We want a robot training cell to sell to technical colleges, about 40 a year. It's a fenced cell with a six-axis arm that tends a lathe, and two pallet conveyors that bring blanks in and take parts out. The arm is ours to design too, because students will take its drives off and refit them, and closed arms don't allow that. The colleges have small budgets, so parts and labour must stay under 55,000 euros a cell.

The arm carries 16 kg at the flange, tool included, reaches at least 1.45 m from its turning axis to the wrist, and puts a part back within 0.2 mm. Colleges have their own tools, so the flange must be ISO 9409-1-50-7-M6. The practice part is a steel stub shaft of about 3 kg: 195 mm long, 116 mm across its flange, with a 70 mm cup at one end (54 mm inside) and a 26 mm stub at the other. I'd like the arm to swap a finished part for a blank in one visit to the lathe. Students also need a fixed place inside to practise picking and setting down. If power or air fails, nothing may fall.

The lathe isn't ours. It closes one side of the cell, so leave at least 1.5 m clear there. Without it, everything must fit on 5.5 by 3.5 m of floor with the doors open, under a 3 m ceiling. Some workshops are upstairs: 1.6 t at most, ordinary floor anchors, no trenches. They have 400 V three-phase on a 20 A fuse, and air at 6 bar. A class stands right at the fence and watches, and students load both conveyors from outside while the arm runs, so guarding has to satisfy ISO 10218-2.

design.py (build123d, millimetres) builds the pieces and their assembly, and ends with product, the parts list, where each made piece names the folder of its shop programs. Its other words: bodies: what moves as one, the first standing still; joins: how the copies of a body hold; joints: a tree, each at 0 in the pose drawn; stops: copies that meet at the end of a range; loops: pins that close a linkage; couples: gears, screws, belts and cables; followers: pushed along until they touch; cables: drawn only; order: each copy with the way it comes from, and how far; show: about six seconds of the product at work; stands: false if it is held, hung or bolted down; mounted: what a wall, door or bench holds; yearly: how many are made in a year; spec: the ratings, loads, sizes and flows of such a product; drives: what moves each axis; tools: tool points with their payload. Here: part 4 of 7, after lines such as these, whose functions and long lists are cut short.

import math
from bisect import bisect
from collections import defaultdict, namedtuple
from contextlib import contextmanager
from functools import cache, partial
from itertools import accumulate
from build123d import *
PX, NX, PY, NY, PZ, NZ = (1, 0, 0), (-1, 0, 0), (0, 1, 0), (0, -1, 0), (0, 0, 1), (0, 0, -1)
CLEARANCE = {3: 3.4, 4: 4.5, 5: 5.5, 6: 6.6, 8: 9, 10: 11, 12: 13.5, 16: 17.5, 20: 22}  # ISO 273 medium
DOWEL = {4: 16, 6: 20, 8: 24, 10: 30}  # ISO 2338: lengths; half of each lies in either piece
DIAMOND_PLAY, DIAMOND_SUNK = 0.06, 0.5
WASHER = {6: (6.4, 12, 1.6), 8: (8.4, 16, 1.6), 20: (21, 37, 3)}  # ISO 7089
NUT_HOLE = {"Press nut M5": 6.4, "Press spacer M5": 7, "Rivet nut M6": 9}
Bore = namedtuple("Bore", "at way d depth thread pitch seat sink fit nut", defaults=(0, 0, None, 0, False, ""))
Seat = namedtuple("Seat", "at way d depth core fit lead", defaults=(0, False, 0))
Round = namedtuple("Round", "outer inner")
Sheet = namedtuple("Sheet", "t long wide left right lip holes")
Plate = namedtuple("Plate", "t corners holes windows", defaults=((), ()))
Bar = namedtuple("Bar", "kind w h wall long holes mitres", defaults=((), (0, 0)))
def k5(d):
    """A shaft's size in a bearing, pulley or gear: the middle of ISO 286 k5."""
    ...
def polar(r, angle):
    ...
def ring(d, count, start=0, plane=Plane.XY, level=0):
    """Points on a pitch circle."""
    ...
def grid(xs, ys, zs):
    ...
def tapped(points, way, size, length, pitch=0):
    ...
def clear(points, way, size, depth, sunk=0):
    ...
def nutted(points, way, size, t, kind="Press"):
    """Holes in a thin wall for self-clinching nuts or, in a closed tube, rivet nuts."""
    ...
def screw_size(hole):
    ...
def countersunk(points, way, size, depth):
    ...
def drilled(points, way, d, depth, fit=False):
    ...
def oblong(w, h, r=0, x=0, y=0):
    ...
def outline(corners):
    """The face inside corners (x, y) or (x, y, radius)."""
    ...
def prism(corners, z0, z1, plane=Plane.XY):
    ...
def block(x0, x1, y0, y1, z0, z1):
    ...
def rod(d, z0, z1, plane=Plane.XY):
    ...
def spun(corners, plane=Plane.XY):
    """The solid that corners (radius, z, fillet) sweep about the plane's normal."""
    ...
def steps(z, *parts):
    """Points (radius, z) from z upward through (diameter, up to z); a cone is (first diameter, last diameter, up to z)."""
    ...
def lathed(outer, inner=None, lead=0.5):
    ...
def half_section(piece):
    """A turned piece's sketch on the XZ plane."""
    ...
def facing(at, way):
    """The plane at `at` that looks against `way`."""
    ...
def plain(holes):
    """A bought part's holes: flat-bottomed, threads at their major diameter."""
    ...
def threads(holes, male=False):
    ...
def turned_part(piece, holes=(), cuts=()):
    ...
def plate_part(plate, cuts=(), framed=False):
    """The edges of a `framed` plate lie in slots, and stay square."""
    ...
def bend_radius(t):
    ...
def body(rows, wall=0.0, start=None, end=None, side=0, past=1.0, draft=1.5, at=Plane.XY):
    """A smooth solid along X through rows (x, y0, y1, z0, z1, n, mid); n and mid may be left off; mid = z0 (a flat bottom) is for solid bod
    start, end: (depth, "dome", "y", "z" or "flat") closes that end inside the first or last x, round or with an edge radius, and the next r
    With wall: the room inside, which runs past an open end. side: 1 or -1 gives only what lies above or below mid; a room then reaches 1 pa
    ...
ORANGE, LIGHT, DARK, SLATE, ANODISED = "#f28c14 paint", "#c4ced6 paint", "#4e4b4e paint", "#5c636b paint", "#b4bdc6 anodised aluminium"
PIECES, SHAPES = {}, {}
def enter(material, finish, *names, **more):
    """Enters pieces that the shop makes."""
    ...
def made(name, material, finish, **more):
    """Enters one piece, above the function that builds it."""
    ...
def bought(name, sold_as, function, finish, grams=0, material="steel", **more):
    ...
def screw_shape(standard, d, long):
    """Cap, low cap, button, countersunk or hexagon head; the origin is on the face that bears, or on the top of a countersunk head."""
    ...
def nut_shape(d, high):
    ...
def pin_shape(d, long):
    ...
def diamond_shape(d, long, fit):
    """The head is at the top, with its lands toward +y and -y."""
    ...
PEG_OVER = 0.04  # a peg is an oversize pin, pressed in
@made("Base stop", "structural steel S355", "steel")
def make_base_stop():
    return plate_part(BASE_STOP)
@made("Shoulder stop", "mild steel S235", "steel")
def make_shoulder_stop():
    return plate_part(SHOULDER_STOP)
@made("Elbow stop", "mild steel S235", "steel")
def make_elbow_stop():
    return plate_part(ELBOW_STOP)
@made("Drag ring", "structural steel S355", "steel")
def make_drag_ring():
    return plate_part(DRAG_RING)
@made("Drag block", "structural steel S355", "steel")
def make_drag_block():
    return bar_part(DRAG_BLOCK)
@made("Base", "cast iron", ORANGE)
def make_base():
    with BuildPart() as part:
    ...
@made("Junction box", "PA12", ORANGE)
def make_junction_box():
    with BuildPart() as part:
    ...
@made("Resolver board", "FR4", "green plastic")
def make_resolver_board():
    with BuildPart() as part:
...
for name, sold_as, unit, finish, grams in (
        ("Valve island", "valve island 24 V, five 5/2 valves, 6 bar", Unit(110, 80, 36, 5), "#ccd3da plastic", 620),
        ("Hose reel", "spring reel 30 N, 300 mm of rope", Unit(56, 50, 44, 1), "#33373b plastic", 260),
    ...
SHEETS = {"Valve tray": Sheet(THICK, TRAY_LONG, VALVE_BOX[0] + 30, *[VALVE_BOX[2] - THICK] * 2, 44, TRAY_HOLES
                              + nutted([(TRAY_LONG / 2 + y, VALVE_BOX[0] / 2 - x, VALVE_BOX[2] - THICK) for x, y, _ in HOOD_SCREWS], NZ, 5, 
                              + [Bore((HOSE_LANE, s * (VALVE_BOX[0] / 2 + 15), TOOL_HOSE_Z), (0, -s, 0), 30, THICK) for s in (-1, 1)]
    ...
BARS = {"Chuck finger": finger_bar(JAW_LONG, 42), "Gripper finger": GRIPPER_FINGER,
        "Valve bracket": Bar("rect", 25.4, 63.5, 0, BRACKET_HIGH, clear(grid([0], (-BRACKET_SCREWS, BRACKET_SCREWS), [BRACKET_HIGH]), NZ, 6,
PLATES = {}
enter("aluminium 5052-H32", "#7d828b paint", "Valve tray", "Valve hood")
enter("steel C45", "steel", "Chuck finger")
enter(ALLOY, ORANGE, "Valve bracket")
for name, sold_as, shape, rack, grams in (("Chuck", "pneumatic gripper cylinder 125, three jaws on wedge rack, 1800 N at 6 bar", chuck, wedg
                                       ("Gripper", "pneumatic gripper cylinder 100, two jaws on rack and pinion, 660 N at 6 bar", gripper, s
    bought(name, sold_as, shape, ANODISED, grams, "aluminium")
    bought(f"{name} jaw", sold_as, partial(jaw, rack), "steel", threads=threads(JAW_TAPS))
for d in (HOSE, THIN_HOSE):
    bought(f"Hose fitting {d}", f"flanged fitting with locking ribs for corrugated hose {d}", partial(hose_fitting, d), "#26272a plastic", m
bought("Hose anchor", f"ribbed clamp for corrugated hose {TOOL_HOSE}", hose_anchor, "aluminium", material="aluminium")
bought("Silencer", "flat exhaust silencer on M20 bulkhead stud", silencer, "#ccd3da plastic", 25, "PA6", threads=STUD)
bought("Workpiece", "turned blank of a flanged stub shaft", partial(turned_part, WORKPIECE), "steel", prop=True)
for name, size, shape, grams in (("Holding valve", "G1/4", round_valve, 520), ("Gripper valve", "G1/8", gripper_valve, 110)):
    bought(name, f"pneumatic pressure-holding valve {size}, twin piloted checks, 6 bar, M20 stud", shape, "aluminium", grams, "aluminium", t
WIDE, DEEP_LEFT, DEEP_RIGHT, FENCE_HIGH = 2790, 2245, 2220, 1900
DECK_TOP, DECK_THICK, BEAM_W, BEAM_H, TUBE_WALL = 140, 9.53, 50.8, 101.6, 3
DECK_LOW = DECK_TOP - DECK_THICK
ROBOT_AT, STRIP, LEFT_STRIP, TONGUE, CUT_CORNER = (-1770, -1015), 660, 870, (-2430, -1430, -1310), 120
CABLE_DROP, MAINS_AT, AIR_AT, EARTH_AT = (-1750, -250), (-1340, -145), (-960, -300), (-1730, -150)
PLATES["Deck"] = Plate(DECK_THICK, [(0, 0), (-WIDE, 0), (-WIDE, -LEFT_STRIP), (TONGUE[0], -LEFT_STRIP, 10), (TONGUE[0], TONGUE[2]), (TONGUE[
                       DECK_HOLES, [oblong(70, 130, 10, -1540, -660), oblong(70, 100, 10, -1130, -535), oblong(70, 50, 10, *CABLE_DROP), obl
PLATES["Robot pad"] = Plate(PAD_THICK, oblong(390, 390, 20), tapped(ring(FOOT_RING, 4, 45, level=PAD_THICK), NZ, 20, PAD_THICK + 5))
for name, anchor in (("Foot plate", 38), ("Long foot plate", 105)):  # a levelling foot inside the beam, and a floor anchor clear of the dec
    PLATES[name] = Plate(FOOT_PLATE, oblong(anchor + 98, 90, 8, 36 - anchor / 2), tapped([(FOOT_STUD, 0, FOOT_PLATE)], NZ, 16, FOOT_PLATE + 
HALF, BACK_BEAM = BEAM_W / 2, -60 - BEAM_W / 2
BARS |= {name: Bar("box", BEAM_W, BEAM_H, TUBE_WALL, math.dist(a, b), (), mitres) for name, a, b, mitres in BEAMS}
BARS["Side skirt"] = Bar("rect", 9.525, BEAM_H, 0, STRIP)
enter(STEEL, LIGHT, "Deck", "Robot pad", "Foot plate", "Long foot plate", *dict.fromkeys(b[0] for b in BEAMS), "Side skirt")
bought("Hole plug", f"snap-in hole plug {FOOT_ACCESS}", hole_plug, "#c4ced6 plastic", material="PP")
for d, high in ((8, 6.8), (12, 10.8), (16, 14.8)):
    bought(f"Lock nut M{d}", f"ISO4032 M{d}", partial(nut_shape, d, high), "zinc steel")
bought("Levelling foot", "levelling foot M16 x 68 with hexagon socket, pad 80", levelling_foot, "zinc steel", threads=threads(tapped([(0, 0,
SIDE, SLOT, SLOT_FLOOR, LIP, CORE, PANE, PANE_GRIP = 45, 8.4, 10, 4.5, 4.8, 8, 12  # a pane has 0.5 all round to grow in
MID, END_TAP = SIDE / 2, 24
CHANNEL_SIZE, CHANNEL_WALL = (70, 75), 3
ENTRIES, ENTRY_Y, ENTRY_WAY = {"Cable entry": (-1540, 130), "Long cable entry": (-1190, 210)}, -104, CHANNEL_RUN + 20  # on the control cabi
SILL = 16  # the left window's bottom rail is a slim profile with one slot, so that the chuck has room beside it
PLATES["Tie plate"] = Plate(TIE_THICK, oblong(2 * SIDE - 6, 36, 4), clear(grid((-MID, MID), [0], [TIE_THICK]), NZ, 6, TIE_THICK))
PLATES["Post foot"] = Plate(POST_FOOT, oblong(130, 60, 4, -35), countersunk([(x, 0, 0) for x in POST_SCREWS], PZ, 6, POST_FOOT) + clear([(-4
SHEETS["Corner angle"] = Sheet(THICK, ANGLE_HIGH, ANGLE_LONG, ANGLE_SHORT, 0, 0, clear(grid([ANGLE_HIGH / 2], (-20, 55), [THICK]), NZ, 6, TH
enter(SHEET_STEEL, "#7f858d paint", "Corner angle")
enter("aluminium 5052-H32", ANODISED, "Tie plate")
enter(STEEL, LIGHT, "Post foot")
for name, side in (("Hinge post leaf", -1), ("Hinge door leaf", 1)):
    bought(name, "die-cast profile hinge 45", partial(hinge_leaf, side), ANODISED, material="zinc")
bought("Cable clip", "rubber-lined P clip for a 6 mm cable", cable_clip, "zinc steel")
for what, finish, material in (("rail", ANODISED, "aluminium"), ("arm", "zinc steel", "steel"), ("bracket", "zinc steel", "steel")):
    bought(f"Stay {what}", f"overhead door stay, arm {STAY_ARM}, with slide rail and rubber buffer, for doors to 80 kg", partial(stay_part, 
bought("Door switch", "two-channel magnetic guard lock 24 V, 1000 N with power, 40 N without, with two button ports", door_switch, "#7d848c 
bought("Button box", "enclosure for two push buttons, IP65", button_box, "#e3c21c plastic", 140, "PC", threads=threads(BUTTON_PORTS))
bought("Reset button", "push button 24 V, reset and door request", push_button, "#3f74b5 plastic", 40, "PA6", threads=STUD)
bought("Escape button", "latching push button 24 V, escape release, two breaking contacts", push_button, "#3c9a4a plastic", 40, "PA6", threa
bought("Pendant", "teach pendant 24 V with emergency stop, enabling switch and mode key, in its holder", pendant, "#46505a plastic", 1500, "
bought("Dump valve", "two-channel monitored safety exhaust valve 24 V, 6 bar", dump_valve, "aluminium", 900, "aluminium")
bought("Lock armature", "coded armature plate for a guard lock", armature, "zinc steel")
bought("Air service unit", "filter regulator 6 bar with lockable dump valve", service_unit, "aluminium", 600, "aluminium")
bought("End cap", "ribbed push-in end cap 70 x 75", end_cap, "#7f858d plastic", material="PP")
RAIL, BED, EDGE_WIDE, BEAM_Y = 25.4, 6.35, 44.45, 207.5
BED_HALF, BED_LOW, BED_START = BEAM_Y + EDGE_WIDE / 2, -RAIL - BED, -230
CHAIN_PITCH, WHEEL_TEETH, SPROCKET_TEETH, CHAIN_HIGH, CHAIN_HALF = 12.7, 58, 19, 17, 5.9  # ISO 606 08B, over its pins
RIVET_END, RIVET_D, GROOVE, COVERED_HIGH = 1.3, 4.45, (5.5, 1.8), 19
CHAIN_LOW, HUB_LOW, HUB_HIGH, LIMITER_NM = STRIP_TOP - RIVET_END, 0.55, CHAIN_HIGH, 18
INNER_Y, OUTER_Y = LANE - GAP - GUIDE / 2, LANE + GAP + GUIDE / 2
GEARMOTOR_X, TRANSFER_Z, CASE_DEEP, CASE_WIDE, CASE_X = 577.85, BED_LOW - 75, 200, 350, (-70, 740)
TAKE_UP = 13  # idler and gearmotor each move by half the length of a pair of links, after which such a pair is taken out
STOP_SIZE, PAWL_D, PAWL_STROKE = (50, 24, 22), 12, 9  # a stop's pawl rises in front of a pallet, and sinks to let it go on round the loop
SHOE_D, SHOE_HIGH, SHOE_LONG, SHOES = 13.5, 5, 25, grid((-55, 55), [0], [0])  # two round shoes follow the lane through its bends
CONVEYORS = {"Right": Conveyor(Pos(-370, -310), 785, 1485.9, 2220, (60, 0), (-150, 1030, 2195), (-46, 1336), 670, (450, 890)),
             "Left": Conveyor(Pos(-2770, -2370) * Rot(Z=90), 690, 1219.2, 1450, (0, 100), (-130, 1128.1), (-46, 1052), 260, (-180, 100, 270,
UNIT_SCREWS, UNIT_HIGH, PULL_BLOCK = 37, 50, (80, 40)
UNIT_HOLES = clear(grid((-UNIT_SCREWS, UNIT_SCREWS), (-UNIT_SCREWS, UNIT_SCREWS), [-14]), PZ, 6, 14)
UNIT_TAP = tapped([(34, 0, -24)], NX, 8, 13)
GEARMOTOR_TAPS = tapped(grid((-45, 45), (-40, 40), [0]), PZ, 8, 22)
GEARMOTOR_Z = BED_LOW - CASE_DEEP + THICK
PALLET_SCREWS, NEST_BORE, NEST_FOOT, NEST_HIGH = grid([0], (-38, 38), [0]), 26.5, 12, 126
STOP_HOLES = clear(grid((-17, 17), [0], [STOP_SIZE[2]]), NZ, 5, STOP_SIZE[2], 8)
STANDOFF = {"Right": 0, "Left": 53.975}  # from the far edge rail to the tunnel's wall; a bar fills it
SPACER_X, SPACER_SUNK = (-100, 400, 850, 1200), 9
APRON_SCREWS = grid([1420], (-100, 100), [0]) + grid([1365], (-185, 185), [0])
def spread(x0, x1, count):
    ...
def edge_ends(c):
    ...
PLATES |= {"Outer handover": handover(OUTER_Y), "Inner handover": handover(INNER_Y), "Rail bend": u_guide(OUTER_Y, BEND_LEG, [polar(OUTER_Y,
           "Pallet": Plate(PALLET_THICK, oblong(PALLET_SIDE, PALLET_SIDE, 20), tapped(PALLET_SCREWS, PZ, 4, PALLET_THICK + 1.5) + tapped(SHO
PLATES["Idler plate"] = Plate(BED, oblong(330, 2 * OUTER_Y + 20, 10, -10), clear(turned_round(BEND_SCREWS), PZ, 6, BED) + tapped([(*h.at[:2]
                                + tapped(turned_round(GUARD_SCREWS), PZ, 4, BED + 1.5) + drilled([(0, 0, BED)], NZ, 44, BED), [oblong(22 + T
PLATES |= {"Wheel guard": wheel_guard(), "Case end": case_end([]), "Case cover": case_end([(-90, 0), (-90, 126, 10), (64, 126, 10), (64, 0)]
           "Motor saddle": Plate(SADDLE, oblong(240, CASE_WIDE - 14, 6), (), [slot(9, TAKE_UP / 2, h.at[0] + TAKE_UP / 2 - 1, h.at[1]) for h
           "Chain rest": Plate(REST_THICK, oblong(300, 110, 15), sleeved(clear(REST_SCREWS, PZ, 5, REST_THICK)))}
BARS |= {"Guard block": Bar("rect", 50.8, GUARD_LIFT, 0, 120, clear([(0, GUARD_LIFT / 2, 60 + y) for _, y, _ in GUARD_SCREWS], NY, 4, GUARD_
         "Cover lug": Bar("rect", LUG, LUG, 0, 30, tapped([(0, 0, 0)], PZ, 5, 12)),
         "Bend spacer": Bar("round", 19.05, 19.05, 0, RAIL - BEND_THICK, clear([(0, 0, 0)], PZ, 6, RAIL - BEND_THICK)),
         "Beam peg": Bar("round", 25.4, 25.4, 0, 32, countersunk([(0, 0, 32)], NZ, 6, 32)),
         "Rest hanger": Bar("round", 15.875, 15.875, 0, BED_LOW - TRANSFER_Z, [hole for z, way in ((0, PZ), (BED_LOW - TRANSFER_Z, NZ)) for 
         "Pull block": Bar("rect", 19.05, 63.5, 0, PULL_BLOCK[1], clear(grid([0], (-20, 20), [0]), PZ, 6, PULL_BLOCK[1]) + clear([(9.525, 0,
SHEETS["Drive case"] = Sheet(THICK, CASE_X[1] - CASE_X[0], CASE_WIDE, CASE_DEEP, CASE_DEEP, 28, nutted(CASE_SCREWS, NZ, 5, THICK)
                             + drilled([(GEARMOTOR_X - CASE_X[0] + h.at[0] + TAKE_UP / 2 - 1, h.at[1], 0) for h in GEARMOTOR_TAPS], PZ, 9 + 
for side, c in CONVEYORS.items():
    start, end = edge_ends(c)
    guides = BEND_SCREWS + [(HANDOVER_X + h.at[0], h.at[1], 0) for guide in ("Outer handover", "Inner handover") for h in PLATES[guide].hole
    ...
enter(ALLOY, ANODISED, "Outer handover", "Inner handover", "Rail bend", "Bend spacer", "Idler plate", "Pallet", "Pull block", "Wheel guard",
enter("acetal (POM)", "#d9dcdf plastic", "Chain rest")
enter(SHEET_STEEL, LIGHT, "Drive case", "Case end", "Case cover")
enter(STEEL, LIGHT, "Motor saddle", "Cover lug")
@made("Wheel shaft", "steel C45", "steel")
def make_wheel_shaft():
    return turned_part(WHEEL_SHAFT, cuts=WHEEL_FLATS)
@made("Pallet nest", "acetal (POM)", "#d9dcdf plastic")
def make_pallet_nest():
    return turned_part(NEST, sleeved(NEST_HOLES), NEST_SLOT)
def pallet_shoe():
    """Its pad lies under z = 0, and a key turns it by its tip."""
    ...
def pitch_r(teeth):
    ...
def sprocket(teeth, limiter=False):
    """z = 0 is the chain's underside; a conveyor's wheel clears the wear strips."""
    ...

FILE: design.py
def chain(teeth, span, covered):
    r, high = pitch_r(teeth), COVERED_HIGH if covered else CHAIN_HIGH
    loop = lambda radius, z0, z1: prism(oblong(span + 2 * radius, 2 * radius, radius, span / 2), z0, z1)
    with BuildPart() as part:
        add(loop(r + CHAIN_HALF, RIVET_END * covered, high))
        add([loop(r - CHAIN_HALF, 0, high), loop(r + 3.6, (CHAIN_HIGH - 7.75) / 2, (CHAIN_HIGH + 7.75) / 2)], mode=Mode.SUBTRACT)
        if covered:
            add(loop(r + RIVET_D / 2, 0, RIVET_END) - loop(r - RIVET_D / 2, 0, RIVET_END))
    return part.part


def bearing_unit(outer):
    """z = 0 is the face that it is screwed on by."""
    race = lambda play: steps(-UNIT_HIGH, (36 + play, -36 - play / 2), (40 + play, -14 + play / 2), (36 + play, 0))
    with BuildPart() as part:
        if outer:
            add([prism(oblong(110, 96, 10), -14, 0), rod(68, -UNIT_HIGH, 0)])
            revolve(half_section(Round(race(0.1), steps(-UNIT_HIGH, (0, 0)))), Axis.Z, mode=Mode.SUBTRACT)
            plain(UNIT_HOLES + UNIT_TAP)
        else:
            revolve(half_section(Round(race(0), steps(-UNIT_HIGH, (25, 0)))), Axis.Z)
    return part.part


def gearmotor(case):
    top = TRANSFER_Z - 6 - GEARMOTOR_Z
    shaft = lambda play: spun([(0, 20 - play), (24 + play, 20 - play), (24 + play, top - 20 + play), (12.5 + play, top - 20 + play), (12.5 + play, top + 6.55), (0, top + 6.55)])
    with BuildPart() as part:
        if case:
            add(prism(oblong(130, 120, 12), 0, top))
            add(spun([(0, 60), (44, 60), (44, 85), (56, 85), (56, 270), (58, 270), (58, 370, 14), (0, 370)], Plane((0, 0, 60), z_dir=PX)))
            add(block(180, 270, -84, -40, 25, 95))  # terminal box
            add(shaft(0.05), mode=Mode.SUBTRACT)
            plain(GEARMOTOR_TAPS)
        else:
            add([shaft(0), rod(k5(25), top, top + 24) - block(FLAT[25], 25, -25, 25, top, top + 25)])
    return part.part


def pallet_stop(barrel):
    top = STOP_SIZE[2] - 4
    with BuildPart() as part:
        if barrel:
            extrude(outline(oblong(*STOP_SIZE[:2], 3)), STOP_SIZE[2])
            add([rod(16.08, top - PAWL_STROKE - 4, top), rod(PAWL_D + 0.08, top, STOP_SIZE[2])], mode=Mode.SUBTRACT)
            plain(STOP_HOLES)
        else:
            add([rod(16, top - 4, top), rod(PAWL_D, top, RAIL + PAWL_STROKE - 1)])
    return part.part


for name, teeth in (("Chain wheel", WHEEL_TEETH), ("Sprocket", SPROCKET_TEETH)):
    bought(name, f"sprocket 08B-1, {teeth} teeth, D bore 25 P7", partial(sprocket, teeth), "zinc steel", 2400 if teeth > 30 else 0)
bought("Limiter sprocket", f"sprocket 08B-1, {SPROCKET_TEETH} teeth, on a slipping torque limiter set to {LIMITER_NM} Nm, D bore 25 P7", partial(sprocket, SPROCKET_TEETH, True), "zinc steel")
for name, teeth, span in (("Transfer chain", SPROCKET_TEETH, GEARMOTOR_X), *[(f"{side} chain", WHEEL_TEETH, c.span) for side, c in CONVEYORS.items()]):
    links, covered = teeth + round(2 * span / CHAIN_PITCH), teeth == WHEEL_TEETH
    bought(name, f"roller chain 08B-1, {links} links, riveted endless" + ", with snap-on acetal top covers" * covered, partial(chain, teeth, span, covered), "#6f757c steel")
bought("Pallet shoe", f"adjustable rest bolt M8 x {SHOE_LONG}, polished round pad {SHOE_D}", pallet_shoe, "stainless steel", material="stainless steel 303", threads=threads(tapped([(0, 0, 0)], PZ, 8, SHOE_LONG), True))
bought("Bearing unit", "flanged take-up bearing unit 25, double row, with locking collar", partial(bearing_unit, True), "#4a4f55 paint", 1300, threads=threads(UNIT_TAP))
bought("Bearing unit ring", "flanged take-up bearing unit 25, double row, with locking collar", partial(bearing_unit, False), "steel")
bought("Gearmotor", "right-angle geared motor 400 V 0.25 kW, 16 rpm, 90 Nm", partial(gearmotor, True), "#26272a paint", 9000, "aluminium", threads=threads(GEARMOTOR_TAPS))
bought("Gearmotor shaft", "right-angle geared motor 400 V 0.25 kW, 16 rpm, 90 Nm", partial(gearmotor, False), "steel")
for name, finish, grams, material in (("Pallet stop", "#8b9198 paint", 110, "aluminium"), ("Stop pawl", "steel", 20, "steel")):
    bought(name, f"pneumatic stop cylinder 16 x {PAWL_STROKE}, 6 bar, raised by its spring, with inductive pallet sensor 24 V", partial(pallet_stop, name == "Pallet stop"), finish, grams, material)

# Stands: two legs with a sliding foot each, a top bar and a low bar
LEG, INSERT, LEG_Y, LEG_LOW, FOOT_LOW, JACK_X, LOCK_Z = 76.2, 66.675, 275, 100, 40, 64, 135
FLOOR_PLATE, JACK_SEAT, LOW_BAR_TOP, TRAY_X = 6.35, 2, {"Right": 315, "Left": 232}, (10, 930)
STAND_TOP = {side: c.high + BED_LOW - SIDE for side, c in CONVEYORS.items()}


def top_bar(long):
    """Its screws go in through holes in the lower wall."""
    ends = (long / 2 - BEAM_Y, long / 2 + BEAM_Y)
    return Bar("box", LEG, BEAM_W, TUBE_WALL, long, drilled([(0, -BEAM_W / 2, z) for z in ends], PY, 13, TUBE_WALL) + clear([(0, BEAM_W / 2 - TUBE_WALL, z) for z in ends], PY, 6, TUBE_WALL))


BARS |= {"Top bar": top_bar(2 * LEG_Y + LEG), "Short top bar": top_bar(460), "Low bar": Bar("box", BEAM_W, LEG, TUBE_WALL, 2 * LEG_Y - LEG, nutted([(0, LEG / 2, LEG_Y - LEG / 2 + y) for y in (-150, 150)], NY, 6, TUBE_WALL, "Rivet")),
         **{f"{side} leg": Bar("box", LEG, LEG, TUBE_WALL, top - BEAM_W - LEG_LOW, clear([(0, -LEG / 2, LOCK_Z - LEG_LOW)], PY, 6, TUBE_WALL)) for side, top in STAND_TOP.items()},
         "Leg insert": Bar("box", INSERT, INSERT, TUBE_WALL, 190, nutted([(0, -INSERT / 2, LOCK_Z - FOOT_LOW - 15.88)], PY, 6, TUBE_WALL, "Rivet")),
         "Deck post": Bar("box", LEG, LEG, TUBE_WALL, STAND_TOP["Right"] - BEAM_W - DECK_TOP - 12.7)}
PLATES |= {"Foot bar": Plate(15.88, oblong(166, 80, 8), tapped(grid((-JACK_X, JACK_X), [0], [15.88]), NZ, 12, 20)), "Floor plate": Plate(FLOOR_PLATE, oblong(190, 70, 6), clear([(0, 0, FLOOR_PLATE)], NZ, 12, FLOOR_PLATE))}
# Under the left conveyor the fence runs along its inner edge: a panel from the hinge post to the rear stand's inner leg, and a folded sheet from there to the wall post,
# which lies against the bed's beam. An apron under the bed's rear end closes what its cut corners leave
LEFT_HINGE_POST, UNDER_GUARD, UNDER_SCREWS, END_GUARD, END_GUARD_SCREWS = -2535, (DECK_TOP, 610), (300, 500), (145, 655), (190, 310)
GUARD_LEG_AT = tuple((CONVEYORS["Left"].place * Pos(CONVEYORS["Left"].stands[1], -LEG_Y)).position)[:2]
GUARD_LEG_Y = GUARD_LEG_AT[0] - LEFT_HINGE_POST - MID
BARS["Guard leg"] = BARS["Left leg"]._replace(holes=BARS["Left leg"].holes + [h for z in UNDER_SCREWS for h in (
    *drilled([(LEG / 2, GUARD_LEG_Y, z - LEG_LOW)], NX, 13, TUBE_WALL), *clear([(TUBE_WALL - LEG / 2, GUARD_LEG_Y, z - LEG_LOW)], NX, 6, TUBE_WALL))])
END_GUARD_WIDE, END_GUARD_DEEP = CONVEYORS["Left"].place.position.X + BEAM_Y + MID + THICK + WIDE, math.floor(-LEFT_STRIP - GUARD_LEG_AT[1] - LEG / 2 - 1)
SHEETS["End guard"] = Sheet(THICK, END_GUARD[1] - END_GUARD[0], END_GUARD_WIDE, END_GUARD_DEEP, 0, 0, clear([(z + 30 - END_GUARD[0], END_GUARD_WIDE / 2 - MID, THICK) for z in UNDER_SCREWS], NZ, 6, THICK)
                            + clear(grid([STAND_TOP["Left"] + MID - END_GUARD[0]], [-END_GUARD_WIDE / 2], END_GUARD_SCREWS), PY, 6, THICK))
enter(STEEL, LIGHT, "Top bar", "Short top bar", "Low bar", "Right leg", "Left leg", "Guard leg", "Leg insert", "Deck post", "Foot bar")
JACK_SEATS = [Seat((x, 0, FLOOR_PLATE), NZ, 12.5, JACK_SEAT) for x in (-JACK_X, JACK_X)]  # they locate a stand on its anchored plates


@made("Floor plate", STEEL, LIGHT)
def make_floor_plate():
    return plate_part(PLATES["Floor plate"], JACK_SEATS)


# Tunnels are screwed to the edge rails; their webs are the roofs
TUNNEL_WIDE, TUNNEL_LOW = 2 * (BED_HALF + THIN), 28
TUNNEL_TOP = {"Right": 1095, "Left": 970}
HOOD_EDGE = MID + SILL / 2 - WIDE - CONVEYORS["Left"].place.position.X  # flush with the window's sill; the chuck passes both with 28 to spare


def tunnel(side, long, screws, wide=TUNNEL_WIDE, sides=(-1, 1)):
    wide, high = wide + STANDOFF[side], TUNNEL_TOP[side] - CONVEYORS[side].high + TUNNEL_LOW
    return Sheet(THIN, long, wide, high, high * (1 in sides), 0, [h for s in sides for h in clear([(x, s * wide / 2, high - TUNNEL_LOW + RAIL / 2) for x in screws], (0, -s, 0), 5, THIN)])


TUNNELS = [("Right tunnel", "Right", 370), ("Left tunnel", "Left", -250), ("Side hood", "Left", 170), ("Side hood", "Left", 830)]
SHEETS |= {"Right tunnel": tunnel("Right", 580, (80, 520)), "Left tunnel": tunnel("Left", 420, (70, 350)), "Side hood": tunnel("Left", 660, (100, 500), TUNNEL_WIDE / 2 + HOOD_EDGE, (-1,)),
           "Drip tray": Sheet(THIN, TRAY_X[1], 460, 45, 45, 0, clear(grid((650, 885), (-150, 150), [THIN]), NZ, 6, THIN))}
# A side hood's roof runs on under the left window, and is screwed up into its sill; a plate closes the rear hood's end
HOOD = SHEETS["Side hood"]
ROOF_SCREWS = clear(grid((100, 500), [HOOD.wide / 2 - SILL / 2], [THIN]), NZ, 5, THIN)
HOOD.holes.extend(ROOF_SCREWS)
PLATES["Hood end"] = Plate(THIN, oblong(HOOD.wide, HOOD.left, THIN + bend_radius(THIN), 0, HOOD.left / 2))
HOODS_END = TUNNELS[-1][2] + HOOD.long
BARS["Hood spacer"] = Bar("rect", STANDOFF["Left"], RAIL, 0, HOODS_END - 1 - BED_START, drilled([(STANDOFF["Left"] / 2, 0, x - BED_START) for x in SPACER_X], NX, 16, SPACER_SUNK - 0.5)
                          + countersunk([(STANDOFF["Left"] / 2 - SPACER_SUNK, 0, x - BED_START) for x in SPACER_X], NX, 6, STANDOFF["Left"] - SPACER_SUNK)
                          + tapped([(STANDOFF["Left"] / 2, 0, x - BED_START) for x in CONVEYORS["Left"].tunnel], NX, 5, 12))


def bed_apron():
    """It reaches from the beams' ends to the wall post, and leaves the idler's plate its travel."""
    c = CONVEYORS["Left"]
    x0, x1, notch, half = edge_ends(c)[1] + 1, -LEFT_STRIP - 1 - c.place.position.Y, round(c.span + 157 + TAKE_UP), round(OUTER_Y + 12)
    inner, outer = -BEAM_Y - MID - THICK, BED_HALF + STANDOFF["Left"] + THIN
    return Plate(THICK, [(x0, inner), (x1, inner), (x1, outer), (x0, outer), (x0, half), (notch, half, 4), (notch, -half, 4), (x0, -half)], clear(APRON_SCREWS, PZ, 5, THICK))


PLATES["Bed apron"] = bed_apron()
# The light curtain's two bars stand inside the left tunnel's mouth, 600 from the nearest place that the safety board lets the tool reach; the arm stands within 0.35 s
CURTAIN, CURTAIN_LONG, CURTAIN_AT = 24, 270, (14, 6)
CURTAIN_TAPS = tapped(grid([0], [CURTAIN / 2], (34, 234)), NY, 5, 11)
CURTAIN_PLACES = [Pos(CURTAIN_AT[0], s * (SHEETS["Left tunnel"].wide / 2 - THIN - CURTAIN / 2), CURTAIN_AT[1]) * Rot(Z=90 - 90 * s) for s in (1, -1)]
CURTAIN_HOLES = [h for s in (1, -1) for h in clear([(CURTAIN_AT[0], s * SHEETS["Left tunnel"].wide / 2, CURTAIN_AT[1] + tap.at[2]) for tap in CURTAIN_TAPS], (0, -s, 0), 5, THIN)]
SHEETS["Left tunnel"].holes.extend(CURTAIN_HOLES)


def curtain_bar():
    """Its window looks toward -y."""
    with BuildPart() as part:
        extrude(outline(oblong(CURTAIN, CURTAIN, 3)), CURTAIN_LONG)
        add(block(-6, 6, -CURTAIN / 2, 1 - CURTAIN / 2, 4, CURTAIN_LONG - 4), mode=Mode.SUBTRACT)
        plain(CURTAIN_TAPS)
    return part.part


bought("Curtain bar", f"safety light curtain 24 V, type 4, 14 mm resolution, {CURTAIN_LONG} long, two transceivers", curtain_bar, "#33373b paint", 190, "aluminium", threads=threads(CURTAIN_TAPS))

# A filler closes the right wall round its conveyor, from the low panel to the window; the conveyor's cables pass it in a grommet. x runs along the wall, y up
LOW_PANEL_TOP, FILLER_GAP, FILLER_WAY = 520, 2, (-111, 682)


def wall_filler():
    c, top, low = CONVEYORS["Right"], TUNNEL_TOP["Right"], LOW_PANEL_TOP - SIDE + 5
    beams, case = (round(c.high + BED_LOW - below - FILLER_GAP) for below in (SIDE, CASE_DEEP))
    notch = [(round(TUNNEL_WIDE / 2 + FILLER_GAP), top, 0), (round(TUNNEL_WIDE / 2 + FILLER_GAP), beams, 2), (CASE_WIDE / 2 + FILLER_GAP, beams, 0), (CASE_WIDE / 2 + FILLER_GAP, case, 4)]
    side = lambda s: [(c.place.position.Y + s * x, y, r) for x, y, r in notch[::s]]
    screws = grid((MID - STRIP, -MID), (600, 830, 1060), [THICK]) + grid((-480, -180), [LOW_PANEL_TOP - MID], [THICK])
    return Plate(THICK, [(5 - STRIP, low, 4), (-5, low, 4), (-5, top, 4), *side(1), *side(-1), (5 - STRIP, top, 4)], clear(screws, NZ, 6, THICK) + drilled([(*FILLER_WAY, THICK)], NZ, 30, THICK))


PLATES["Wall filler"] = wall_filler()
enter(ALLOY, ANODISED, "Hood spacer")
enter(SHEET_STEEL, SLATE, "Right tunnel", "Left tunnel", "Side hood", "Hood end", "Bed apron", "Drip tray")
enter(SHEET_STEEL, DARK, "End guard")
enter(SHEET_STEEL, "#9aa1ab paint", "Wall filler")

# ================================================================ cabinets: x up, y to the right, z toward the rear
CABINET_X, CABINET_REAR, PLINTH_HIGH, PLINTH_Y, SPACER_HIGH, CABINET_LIP = -1340, -20, 114.3, 265, 38.1, 30
Cabinet = namedtuple("Cabinet", "wide deep long low")
LOWER = Cabinet(660, 430, 700, DECK_TOP + PLINTH_HIGH + THICK)
UPPER = Cabinet(636, 230, 812, LOWER.low + LOWER.long + SPACER_HIGH + 2 * THICK)
FAN_AT, FAN_SCREWS, MAST_AT, MAST_LONG = (102, 163), ring(116, 4, 45), (-303, -100), 715
PLUGS = [(745, -254 + 61 * k) for k in range(7)] + [(572, -22 + 61 * k) for k in range(3)] + [(572, -83)]
BIG_PLUG, ISOLATOR_AT, ISOLATOR_SIZE, STOP_BUTTON_AT = (572, 200), (698, 48), (130, 84, 110), (0, 250)
ISOLATOR_TAPS = tapped(grid((-45, 45), [-15], [0]), PZ, 5, 12)
MOUNT_SIZE, MOUNT_UNITS = (420, 560, 30), {"Drive": [("Servo drives", 210, -105), ("Robot control", 210, 165)], "Control": [("PLC", 320, -100), ("Safety relay", 320, 180), ("Power supply", 105, -150), ("Inverter", 105, 130), ("Earth bar", 105, 0)]}
SPACER_SCREWS, PLINTH_SCREWS, MAST_SCREWS = grid((-260, 260), (-180, -60), [0]), grid((-PLINTH_Y, PLINTH_Y), (-390, -160), [0]), [(36, 0, 0), (66, 0, 0), (36, 32, 0)]
PLINTH_FIXING = (110, 350)  # from the rear; these screws go down into the deck, through holes in the tube's top
FILTER, FILTER_DOWN, ENTRY_HIGH, ENTRY_AT = 160, 150, 26, {name: (x - CABINET_X, ENTRY_Y - CABINET_REAR, long) for name, (x, long) in ENTRIES.items()}
FILTER_HOLES = clear(grid((8 - FILTER / 2, FILTER / 2 - 8), [0], [4]), NZ, 5, 4)
# Each back lies on a foam gasket, on a flange that runs all round: the cabinet's lips and two welded sills. Spacers in the back set the squeeze
GASKET_WIDE, GASKET_FREE, GASKET_SQUEEZED, COVER_EDGE, SILL_LONG = 10, 3, 2, 15, UPPER.wide - 2 * CABINET_LIP
# Glands seal and grip the cables: thread, and the holes (d, x, y) of the rubber insert. Those of the drive cabinet: its side, and the distance from its front
FIVE_WAYS = [(9, 0, 0)] + [(5, *polar(9.5, 45 + 90 * k)) for k in range(4)]
GLANDS = {"Power gland": (40, [(22, 0, 0)]), "Data gland": (40, [(10, 0, 4), (5, 0, -7)]), "Conveyor gland": (40, FIVE_WAYS), "Door gland": (20, [(6, 0, 0)])}
SIDE_GLANDS = [(name, Plane((70, s * LOWER.wide / 2, z), x_dir=PX, z_dir=(0, s, 0)))
               for name, s, z in (("Power gland", -1, 120), ("Data gland", -1, 200), ("Conveyor gland", -1, 280), ("Data gland", 1, 220), ("Conveyor gland", 1, 300))]
CABLE_WAY, GLAND_AT = oblong(90, 60, 10, 0, -140), (MAINS_AT[0] - CABINET_X, MAINS_AT[1] - CABINET_REAR, 0)


def cover_screws(c):
    """Into the lips."""
    return grid(spread(40, c.long - 40, 4), (COVER_EDGE - c.wide / 2, c.wide / 2 - COVER_EDGE), [c.deep])


CABINET_SILL = Plate(THICK, oblong(CABINET_LIP, SILL_LONG), nutted(grid([0], (-100, 100), [THICK]), NZ, 5, THICK))  # it fills the gap between the lips, along floor or roof


def back_screws(c):
    points = [p[:2] for p in cover_screws(c)] + [(x, h.at[1]) for x in (COVER_EDGE, c.long - COVER_EDGE) for h in CABINET_SILL.holes]
    return clear([(*p, THICK) for p in points], NZ, 5, THICK)


def gasket(c):
    with BuildPart() as part:
        with BuildSketch():
            with Locations((c.long / 2, 0)):
                Rectangle(c.long - 2 * (CABINET_LIP - GASKET_WIDE), c.wide - 2 * (CABINET_LIP - GASKET_WIDE))
                Rectangle(c.long - 2 * CABINET_LIP, c.wide - 2 * CABINET_LIP, mode=Mode.SUBTRACT)
        extrude(amount=GASKET_FREE)
    return part.part


def cabinet_end(c, holes, windows=()):
    """A floor or roof, from the middle of the rear edge."""
    return Plate(THICK, oblong(c.wide, c.deep, THICK + bend_radius(THICK), 0, -c.deep / 2), holes, windows)


def cabinet_back(c, holes):
    """Only a tool takes it off; the air leaves by a louvred filter."""
    screws = [h._replace(d=NUT_HOLE["Press spacer M5"], nut="Press spacer M5") for h in back_screws(c)] + nutted([(c.long - FILTER_DOWN + h.at[0], 0, THICK) for h in FILTER_HOLES], NZ, 5, THICK)
    return Plate(THICK, oblong(c.long, c.wide - 12, 4, c.long / 2), screws + holes, [oblong(FILTER - 34, FILTER - 34, 5, c.long - FILTER_DOWN)])


def entry_holes(long):
    return clear(grid((8 - long / 2, long / 2 - 8), [0], [ENTRY_HIGH]), NZ, 5, ENTRY_HIGH, ENTRY_HIGH - 5)


def mounted_units(name):
    return [(unit, Pos(x, y) * Rot(X=180)) for unit, x, y in MOUNT_UNITS[name]]


SHEETS |= {"Drive cabinet": Sheet(THICK, LOWER.long, LOWER.wide, LOWER.deep, LOWER.deep, (LOWER.wide - SILL_LONG) / 2, nutted(cover_screws(LOWER), NZ, 5, THICK) + drilled([(*FAN_AT, 0)], PZ, 100, THICK)
                                  + nutted([(FAN_AT[0] + x, FAN_AT[1] + y, 0) for x, y, _ in FAN_SCREWS], PZ, 5, THICK) + [Bore(tuple(at.origin), tuple(-at.z_dir), GLANDS[name][0] + 0.5, THICK) for name, at in SIDE_GLANDS]),
           "Control cabinet": Sheet(THICK, UPPER.long, UPPER.wide, UPPER.deep, UPPER.deep, CABINET_LIP, nutted(cover_screws(UPPER), NZ, 5, THICK) + drilled([(*p, 0) for p in (*PLUGS, BIG_PLUG)], PZ, 20.5, THICK)
                                    + clear([(ISOLATOR_AT[0] + h.at[0], UPPER.wide / 2, ISOLATOR_AT[1] - h.at[1]) for h in ISOLATOR_TAPS], NY, 5, THICK) + drilled([(ISOLATOR_AT[0], UPPER.wide / 2, ISOLATOR_AT[1])], NY, 30, THICK)),
           **{f"{name} mount": Sheet(THICK, *MOUNT_SIZE, MOUNT_SIZE[2], 0, unit_nuts(mounted_units(name), PZ, THICK)) for name in MOUNT_UNITS}}
PLATES |= {"Drive floor": cabinet_end(LOWER, clear([(x, y, THICK) for x, y, _ in PLINTH_SCREWS], NZ, 6, THICK) + drilled([GLAND_AT], PZ, 40.5, THICK)),
           "Drive roof": cabinet_end(LOWER, nutted([(x, y, THICK) for x, y, _ in SPACER_SCREWS], NZ, 5, THICK), [CABLE_WAY]),
           "Control floor": cabinet_end(UPPER, clear([(x, y, THICK) for x, y, _ in SPACER_SCREWS], NZ, 5, THICK), [CABLE_WAY]),
           "Control roof": cabinet_end(UPPER, nutted([(MAST_AT[0] + x, MAST_AT[1] - UPPER.deep / 2 + y, THICK) for x, y, _ in MAST_SCREWS], NZ, 5, THICK) + drilled([(MAST_AT[0], MAST_AT[1] - UPPER.deep / 2, 0)], PZ, 16, THICK)
                                       + nutted([(x + h.at[0], y, THICK) for x, y, long in ENTRY_AT.values() for h in entry_holes(long)], NZ, 5, THICK), [oblong(long - 40, 24, 8, x, y) for x, y, long in ENTRY_AT.values()]),
           "Cabinet sill": CABINET_SILL, "Drive back": cabinet_back(LOWER, []), "Control back": cabinet_back(UPPER, drilled([(UPPER.long / 2 + STOP_BUTTON_AT[0], STOP_BUTTON_AT[1] - 40, THICK)], NZ, 20.5, THICK)),
           "Mast flange": Plate(BED, oblong(100, 66, 10, 28, 11), clear([(x, y, BED) for x, y, _ in MAST_SCREWS], NZ, 5, BED) + drilled([(0, 0, BED)], NZ, 23, BED))}
BARS |= {"Plinth tube": Bar("box", LEG, PLINTH_HIGH, TUBE_WALL, LOWER.deep, nutted([(0, -PLINTH_HIGH / 2, -y) for _, y, _ in PLINTH_SCREWS[:2]], PY, 6, TUBE_WALL, "Rivet")
                            + drilled([(0, -PLINTH_HIGH / 2, z) for z in PLINTH_FIXING], PY, 13, TUBE_WALL) + clear([(0, PLINTH_HIGH / 2 - TUBE_WALL, z) for z in PLINTH_FIXING], PY, 6, TUBE_WALL)),
         "Plinth apron": Bar("box", 25.4, 88.9, 2, 2 * PLINTH_Y - LEG), "Cabinet spacer": Bar("rect", SPACER_HIGH, SPACER_HIGH, 0, UPPER.wide, clear([(0, SPACER_HIGH / 2, UPPER.wide / 2 + x) for x in (-260, 260)], NY, 5, SPACER_HIGH)),
         "Mast": Bar("tube", 22.225, 22.225, 2, MAST_LONG)}
MAST_SOCKET = lathed(steps(0, (40, 72), (60, 80)), steps(0, (BARS["Mast"].w, 80)))
enter(SHEET_STEEL, DARK, "Drive cabinet", "Control cabinet", "Drive mount", "Control mount", "Drive floor", "Drive roof", "Control floor", "Control roof", "Cabinet sill", "Drive back", "Control back")
enter(STEEL, LIGHT, "Plinth tube", "Plinth apron")
enter(ALLOY, ANODISED, "Cabinet spacer")
enter(STEEL, "#7f858d paint", "Mast", "Mast flange")
FAN_HOLES = clear([(x, y, 6) for x, y, _ in FAN_SCREWS], NZ, 5, 6)
LAMP_TAP = tapped([(0, 21, -10)], NY, 4, 11)
LAMP_PARTS = [("base", "#7d848c plastic", -20, 26), ("green", "#55d62c plastic", 26, 76), ("amber", "#c9a22a plastic", 76, 122), ("red", "#a0222c plastic", 122, 168)]
LAMP_SPINE, LAMP_TOP = 14, 186


@made("Mast socket", STEEL, "#7f858d paint")
def make_mast_socket():
    return turned_part(MAST_SOCKET)


def plug(wide):
    """A hooded plug with its cable gland on top (+x), on a bulkhead socket."""
    with BuildPart() as part:
        add([prism(oblong(66, wide + 4, 4), 0, 16), prism(oblong(60, wide, 8), 16, 62), rod(20, -14, 0), rod(22, 28, 52, Plane((0, 0, 42), z_dir=PX))])
    return part.part


def grommet(hole, wall):
    """Its flange lies under z = 0, its barb beyond the wall."""
    r = hole / 2
    with BuildPart() as part:
        add(spun([(r - 2.5, -2.5), (r + 3, -2.5, 1), (r + 3, 0), (r, 0), (r, wall), (r + 0.8, wall), (r - 0.5, wall + 2.5), (r - 2.5, wall + 2.5)]))
    return part.part

def press_spacer(d):
    with BuildPart() as part:
        revolve(half_section(Round(steps(-THICK, (NUT_HOLE[f"Press spacer M{d}"], 0), (d + 4.5, GASKET_SQUEEZED)), steps(-THICK, (CLEARANCE[d], GASKET_SQUEEZED)))), Axis.Z)
    return part.part


def cable_duct():
    """It lines the way between the cabinets, from the upper one's floor at z = 0."""
    grown = lambda by: [(x + math.copysign(by, x), y + math.copysign(by, y + 140), r + by) for x, y, r in CABLE_WAY]
    with BuildPart() as part:
        add([prism(grown(5), 0, 2), prism(grown(-0.2), -SPACER_HIGH - 2 * THICK - 4, 0)])
        add(prism(grown(-2), -60, 2), mode=Mode.SUBTRACT)
    return part.part


def insert_gland(thread, ways):
    """Its dome nut squeezes the insert round each cable; the thread points to -z."""
    with BuildPart() as part:
        revolve(half_section(lathed(steps(-14, (thread, 0), (thread + 6, 5), (thread + 4, 0.5 * thread + 12)))), Axis.Z)
        plain([Bore((x, y, -14), PZ, d, 2 * thread + 24) for d, x, y in ways])
    return part.part


def gland_nut(thread):
    with BuildPart() as part:
        with BuildSketch():
            RegularPolygon(thread / 2 + 3, 6, major_radius=False)
            Circle(thread / 2, mode=Mode.SUBTRACT)
        extrude(amount=5)
    return part.part


def earth_stud():
    """With its ring lug and nut."""
    with BuildPart() as part:
        revolve(half_section(lathed(steps(0, (16, 2), (12, 9), (6, 14)))), Axis.Z)
    return part.part


def fan():
    with BuildPart() as part:
        add([rod(130, 0, 6), rod(104, 6, 10), rod(98, -38, 0)])
        with BuildSketch(Plane.XY.offset(-38)):
            Circle(45)
            Circle(26, mode=Mode.SUBTRACT)
            with PolarLocations(0, 3):
                Rectangle(94, 3, mode=Mode.SUBTRACT)
        extrude(amount=48, mode=Mode.SUBTRACT)
        plain(FAN_HOLES)
    return part.part


def exit_filter():
    with BuildPart() as part:
        extrude(outline(oblong(FILTER, FILTER, 6)), 4)
        extrude(outline(oblong(FILTER - 30, FILTER - 30, 4)), 14)
        with Locations(Pos(Z=14)), GridLocations(15, 1, 8, 1):
            Box(8, FILTER - 42, 16, mode=Mode.SUBTRACT)
        plain(FILTER_HOLES)
    return part.part


def cable_entry(long):
    """A frame whose split rubber inserts seal and grip the cables."""
    with BuildPart() as part:
        extrude(outline(oblong(long, 44, 5)), ENTRY_HIGH)
        plain(entry_holes(long) + drilled([(0, 0, ENTRY_HIGH)], NZ, 6, ENTRY_HIGH))
    return part.part


def isolator():
    with BuildPart() as part:
        extrude(outline(oblong(*ISOLATOR_SIZE[:2], 6)), ISOLATOR_SIZE[2] - 14)
        add([rod(56, 90, 100), block(-30, 30, -6, 6, 100, ISOLATOR_SIZE[2])])
        plain(ISOLATOR_TAPS)
    return part.part


def stop_button():
    with BuildPart() as part:
        add(spun([(0, -14), (10, -14), (10, 0), (15, 0), (15, 14), (20, 14), (20, 24, 6), (0, 26)]))
    return part.part


def lamp_part(z0, z1):
    if z0 > 0:
        return plain_ring(LAMP_SPINE, 60, z0, z1, 1)
    with BuildPart() as part:
        outside = steps(z0, (42, 0), (42, 60, 10), (60, z1), (LAMP_SPINE, LAMP_PARTS[-1][3]), (60, LAMP_TOP))
        revolve(half_section(lathed(outside, steps(z0, (BARS["Mast"].w + 0.1, 0), (0, LAMP_TOP)), 1)), Axis.Z)
        plain(LAMP_TAP)
    return part.part


bought("Plug", "keyed hooded connector 10-pole on M20 bulkhead socket", partial(plug, 40), "#a8adb4 paint", 210, "aluminium", threads=STUD)
bought("Big plug", "keyed hooded connector 32-pole on M20 bulkhead socket", partial(plug, 76), "#a8adb4 paint", 380, "aluminium", threads=STUD)
bought("Thin nut", "ISO4035 M20x1.5", partial(nut_shape, 20, 10), "zinc steel")
for d, wall in ((16, CHANNEL_WALL), (30, THICK)):
    bought(f"Grommet {d}", f"snap-in cable grommet {d - 5} in {d}", partial(grommet, d, wall), "black rubber", material="rubber EPDM")
bought("Cable duct", "flanged rubber duct 90 x 60", cable_duct, "black rubber", material="rubber EPDM")
for name, (thread, ways) in GLANDS.items():
    bought(name, f"cable gland M{thread} with strain relief, IP65, insert for " + ", ".join(str(d) for d, *_ in ways), partial(insert_gland, thread, ways), "#55585c plastic", 1.5 * thread, "PA6",
           threads=threads(tapped([(0, 0, 0)], NZ, thread, 14, 1.5), True))
bought("Gland nut M40", "lock nut M40x1.5 for a cable gland", partial(gland_nut, 40), "brass", material="brass", threads=threads(tapped([(0, 0, 0)], PZ, 40, 5, 1.5)))
for name, c in (("Drive", LOWER), ("Control", UPPER)):
    bought(f"{name} gasket", f"self-adhesive EPDM foam tape {GASKET_WIDE} x {GASKET_FREE}, laid as a frame", partial(gasket, c), "black rubber", material="foam")
bought("Press spacer M5", f"self-clinching spacer for M5, {GASKET_SQUEEZED} high", partial(press_spacer, 5), "zinc steel")
bought("Earth stud", "flanged weld-on earth stud M6 with ring lug and nut", earth_stud, "zinc steel")
bought("Fan", "round filter fan 24 V 6 W, 100 mm", fan, "#8f949b plastic", 260, "PA6")
bought("Exit filter", f"louvred exit filter {FILTER} with mat, IP54", exit_filter, "#8f949b plastic", 130, "ABS")
for name, (_, long) in ENTRIES.items():
    bought(name, f"cable entry frame {long} with split grommets and strain relief, IP54", partial(cable_entry, long), "#8f949b plastic", 0.8 * long, "PA6")
bought("Isolator", "lockable isolator 400 V 32 A in enclosure", isolator, "#b0adb2 plastic", 520, "PC", threads=threads(ISOLATOR_TAPS))
bought("Stop button", "emergency stop button, two channels, 24 V", stop_button, "#c0281e plastic", 70, "PA6", threads=STUD)
for what, finish, z0, z1 in LAMP_PARTS:
    bought(f"Lamp {what}", "signal tower 60 mm 24 V, red, amber, green", partial(lamp_part, z0, z1), finish, 70, "PC", threads=threads(LAMP_TAP) * (z0 < 0))

# ================================================================ fixture column and table, from square station plates
STATION, STATION_THICK, STATION_SCREWS, TIE_LONG = 164, 12.7, 69, 160
FIXTURE_AT, COLUMN_LONG, HOUSING_LONG, EJECTOR_STROKE, EJECTOR_TIP = (-852, -530), 350, 240, 40, 335
STATION_HOLES = clear(grid((-STATION_SCREWS, STATION_SCREWS), (-STATION_SCREWS, STATION_SCREWS), [STATION_THICK]), NZ, 8, STATION_THICK)
FOOT_EARS = clear(grid((-45, 45), (-STATION / 2 - 15, STATION / 2 + 15), [STATION_THICK]), NZ, 8, STATION_THICK)
# The front two screws go through the deck into clearance holes in the strip beam
BARS["Strip beam"] = BARS["Strip beam"]._replace(holes=drilled([(HALF - STRIP - FIXTURE_AT[1] - h.at[1], -BEAM_H / 2, FIXTURE_AT[0] + h.at[0] - TONGUE[1]) for h in FOOT_EARS if h.at[1] < 0], PY, 14, TUBE_WALL + 1))
CYLINDER_HOLES = clear(grid((-38, 38), [0], [10]), NZ, 6, 10)
TABLE_POST, TABLE_HIGH, TABLE_THICK, TABLE_SIZE, TABLE_AT, PINS_Y = (-2572, -330), 935, 15.88, (250, 455), (-2610, -282), (-40, 140)
FIXTURE_NEST = lathed(steps(0, (96, 14), (104, 34)), steps(0, (NEST_BORE, 26), (45, 34)), 1)
TABLE_PIN = lathed(steps(0, (48, 50), (30, 80), (30, 18, 92)), lead=1)
PIN_TAP = tapped([(0, 0, 0)], PZ, 8, 20)
SIDE_UNITS = [("Valve island", Plane((-50.8, 0, HOUSING_LONG / 2), x_dir=PZ, z_dir=NX).location)]
PLATES |= {"Station plate": Plate(STATION_THICK, oblong(STATION, STATION, 16), STATION_HOLES + drilled([(0, 0, STATION_THICK)], NZ, 28, STATION_THICK) + tapped([(*h.at[:2], STATION_THICK) for h in CYLINDER_HOLES], NZ, 6, STATION_THICK + 2)),
           "Fixture foot": Plate(STATION_THICK, oblong(STATION, STATION + 60, 16), FOOT_EARS + clear([(*h.at[:2], 0) for h in STATION_HOLES], PZ, 8, STATION_THICK, 8.5)),
           "Station collar": Plate(STATION_THICK, oblong(STATION, STATION, 16), STATION_HOLES + drilled([(0, 0, STATION_THICK)], NZ, 101.65, STATION_THICK)),
           "Table top": Plate(TABLE_THICK, oblong(*TABLE_SIZE, 12), tapped([(TABLE_POST[0] - TABLE_AT[0] + h.at[0], TABLE_POST[1] - TABLE_AT[1] + h.at[1], 0) for h in STATION_HOLES], PZ, 8, TABLE_THICK + 2.5)
                              + clear(grid([-60], PINS_Y, [0]), PZ, 8, TABLE_THICK))}
BARS |= {"Fixture column": Bar("tube", 101.6, 101.6, 5, COLUMN_LONG), "Fixture housing": Bar("box", 101.6, 101.6, TUBE_WALL, HOUSING_LONG, tapped(unit_lugs(SIDE_UNITS), PX, 5, TUBE_WALL + 2)),
         "Tie rod": Bar("round", 15.875, 15.875, 0, TIE_LONG, tapped([(0, 0, 0)], PZ, 8, 28) + tapped([(0, 0, TIE_LONG)], NZ, 8, 20)), "Gauge post": Bar("round", 31.75, 31.75, 0, TIE_LONG + 10, PIN_TAP),
         "Table post": Bar("box", LEG, LEG, TUBE_WALL, TABLE_HIGH - TABLE_THICK - DECK_TOP - 2 * STATION_THICK), "Table arm": Bar("box", 63.5, PLINTH_HIGH, TUBE_WALL, 125)}
enter(STEEL, LIGHT, "Station plate", "Fixture foot", "Station collar")
enter(ALLOY, "#e6eaee anodised aluminium", "Table top")
enter(STEEL, LIGHT, "Fixture column", "Fixture housing", "Table post", "Table arm")
enter("stainless steel 303", "stainless steel", "Tie rod", "Gauge post")


@made("Fixture nest", STEEL, LIGHT)
def make_fixture_nest():
    return turned_part(FIXTURE_NEST)


@made("Table pin", ALLOY, ANODISED)
def make_table_pin():
    return turned_part(TABLE_PIN, PIN_TAP)


def ejector(barrel):
    """A pneumatic cylinder; its long rod lifts the workpiece out of the nest."""
    with BuildPart() as part:
        if barrel:
            add([prism(oblong(92, 60, 8), 0, 10), prism(oblong(60, 60, 8), 10, 130)])
            add([rod(50.08, 30, 50 + EJECTOR_STROKE), rod(20.08, 30, 130)], mode=Mode.SUBTRACT)
            plain(CYLINDER_HOLES)
        else:
            add([rod(50, 30, 50), rod(20, 50, EJECTOR_TIP)])
    return part.part


bought("Ejector barrel", "pneumatic cylinder 50 x 40, 6 bar, long rod, two reed switches", partial(ejector, True), ANODISED, 950, "aluminium")
bought("Ejector rod", "pneumatic cylinder 50 x 40, 6 bar, long rod, two reed switches", partial(ejector, False), "stainless steel")


# ================================================================ where each copy goes, and in which order
AT, ON, BODIES, STEPS = defaultdict(list), {}, defaultdict(list, frame=[]), [[]]
JOINS, JOINTS, LOOPS, COUPLES, FOLLOWERS, DRIVES, STOPS = [], [], [], [], [], [], []
HERE, FORWARD = Location(), Rot(Y=90)


def placed(at):
    return at.location if isinstance(at, Plane) else at

class Rig:
    """A frame on one body. Places and directions are given in that frame."""

    def __init__(self, place, body="frame"):
        self.place, self.body = place, body

    def on(self, at=HERE, body=None):
        return Rig(self.place * placed(at), body or self.body)

    def point(self, *p):
        return [round(v, 3) for v in (self.place * Pos(*p)).position]

    def way(self, v):
        return [round(c, 6) + 0.0 for c in ((self.place * Pos(*v)).position - self.place.position).normalized()]

    def via(self, x, y, z, way=None):
        """A point of a cable."""
        return [self.body, self.point(x, y, z), way and self.way(way)]

    def put(self, name, at=HERE, way=None, travel=0, join=None, also=False, **step):
        """Puts one copy, from `way`; `also` adds it to the step before; join: (the copy that holds it, how). A thin wall gets its nuts first."""
        nuts = [h for table in (SHEETS, PLATES, BARS) if name in table for h in table[name].holes if h.nut]
        if nuts and way:
            with self.aside(f"{name.lower()} {len(AT[name]) + 1} with nuts", way, travel):
                return self.put(name, at, join=join)
        AT[name].append(self.place * placed(at))
        copy = f"{name}-{len(AT[name])}"
        ON[copy] = self.on(at)
        BODIES[self.body].append(copy)
        if also:
            STEPS[-1][-1]["put"].append(copy)
        else:
            STEPS[-1].append({"put": [copy], **({"from": self.way(way), "travel": travel} if way else {}), **step})
        if join:
            JOINS.append([copy, *join])
        for k, h in enumerate(nuts):
            pressed = h.nut.startswith("Press")
            seat = Plane(h.at, z_dir=h.way).offset(h.depth) if pressed else facing(h.at, h.way)
            ON[copy].put(h.nut, seat, tuple(seat.z_dir), 4 if pressed else 16, (copy, "press" if pressed else "crimp"), k > 0 and h.way == nuts[k - 1].way)
        return copy

    def sleeves(self, holes, held_by):
        """A steel sleeve in each of these clearance holes of a plastic piece."""
        for k, h in enumerate(holes):
            d, long = screw_size(h), h.depth - (h.seat[1] if h.seat else 0)
            if (name := f"Sleeve M{d}x{long:g}") not in PIECES:
                bought(name, f"knurled compression limiter M{d} x {long:g}", partial(plain_ring, h.d, d + 2, 0, long), "zinc steel")
            self.put(name, facing(h.at, h.way).offset(-h.depth), tuple(-Vector(h.way)), h.depth + 2, (held_by, "press"), k > 0)

    def screws(self, holes, long, standard="ISO4762", washers=False, spare=2):
        """A screw in each of these clearance holes; those of arm, tool and conveyors are set with thread locker. Cap screws are of class 12.9, the others of 10.9."""
        copies = []
        if washers:
            bore, d, thick = WASHER[size := screw_size(holes[0])]
            if (name := f"Washer M{size}") not in PIECES:
                bought(name, f"ISO7089 M{size}", partial(plain_ring, bore, d, 0, thick), "zinc steel")
            for k, h in enumerate(holes):
                self.put(name, facing(h.at, h.way), tuple(-Vector(h.way)), 10, also=k > 0)
            holes = [h._replace(at=tuple(Vector(h.at) - Vector(h.way) * thick)) for h in holes]
        for k, h in enumerate(holes):
            d = screw_size(h)
            name = "{} M{}x{}".format({"ISO4762": "Screw", "DIN7984": "Low screw", "ISO7380": "Button screw", "ISO10642": "Sunk screw", "ISO4017": "Bolt"}[standard], d, long)
            if name not in PIECES:
                bought(name, f"{standard} M{d}x{long}", partial(screw_shape, standard, d, long), "zinc steel", threads=threads(tapped([(0, 0, 0)], NZ, d, long), True) * (standard == "DIN7984"))
            sunk = h.seat[1] if h.seat else 0
            copies.append(self.put(name, facing(h.at, h.way).offset(-sunk), tuple(-Vector(h.way)), long + sunk + spare, also=k > 0 and h.way == holes[k - 1].way))
        return copies

    def pin(self, d, long, at, way, held_by, also=False, hard=False):
        if (name := f"{'Hard dowel' if hard else 'Dowel'} {d}x{long}") not in PIECES:
            bought(name, f"hardened dowel pin {PEG_OVER} oversize, {d} x {long}" if hard else f"ISO2338 {d}x{long}", partial(pin_shape, d + PEG_OVER * hard, long), "steel")
        return self.put(name, at, way, long + 2, (held_by, "press"), also)

    def diamond(self, d, long, face, held_by, also=False):
        """A pin whose diamond end stands out of this plane; it is pressed in so that it gives along the plane's x."""
        if (name := f"Diamond pin {d}x{long}") not in PIECES:
            fit = "m6" if long > DOWEL[d] else "p6"
            bought(name, f"hardened diamond locating pin, shank {d} {fit}, head {d - DIAMOND_PLAY:g} x {DOWEL[d] / 2 + DIAMOND_SUNK:g}, {long} long", partial(diamond_shape, d, long, fit), "steel")
        return self.put(name, face.offset(DOWEL[d] / 2 - long), tuple(face.z_dir), long + 2, (held_by, "press"), also)

    def dowels(self, d, points, way, held_by, piloted=True):
        """Two pins that stand out of these points of a face by half their length, toward `way`. Beside a pilot both only clock; without one, the first is round and places the piece."""
        for k, p in enumerate(points):
            face = Plane(p, x_dir=Vector(points[1]) - Vector(points[0]), z_dir=way)
            if piloted or k:
                self.diamond(d, DOWEL[d], face, held_by, k > 0)
            else:
                self.pin(d, DOWEL[d], face.offset(-DOWEL[d] / 2), way, held_by)

    def bearing(self, number, z, way, travel, seat, inner, shaft=None):
        """A ball bearing from z up: the outer ring on this body, the inner ring on `inner`."""
        self.put(f"Bearing {number} outer", Pos(Z=z), way, travel, (seat, "press"))
        return self.on(body=inner).put(f"Bearing {number} inner", Pos(Z=z), also=True, join=shaft and (shaft, "press"))

    def joint(self, name, moves, axis=PZ, kind="hinge", **more):
        JOINTS.append({"name": name, "type": kind, "on": self.body, "moves": moves, "at": self.point(0, 0, 0), "axis": self.way(axis), **more})

    @contextmanager
    def aside(self, name, way, travel):
        """What is put inside is built aside, and then comes from `way` as one."""
        STEPS.append([])
        yield
        group = {"group": name, "steps": STEPS.pop()}
        STEPS[-1] += [group, {"put": [f"@{name}"], "from": self.way(way), "travel": travel}]


def along(a, b, z):
    """The frame of a level bar from a to b, its h upright."""
    way = Vector(*b) - Vector(*a)
    return Plane((*a, z), x_dir=(way.Y, -way.X, 0), z_dir=way)


def follows(joint, drive, between, **how):
    COUPLES.append({"follows": joint, "drive": drive, "between": between, **how})


FLOOR = Rig(HERE)
DECK = FLOOR.on(Pos(Z=DECK_LOW))
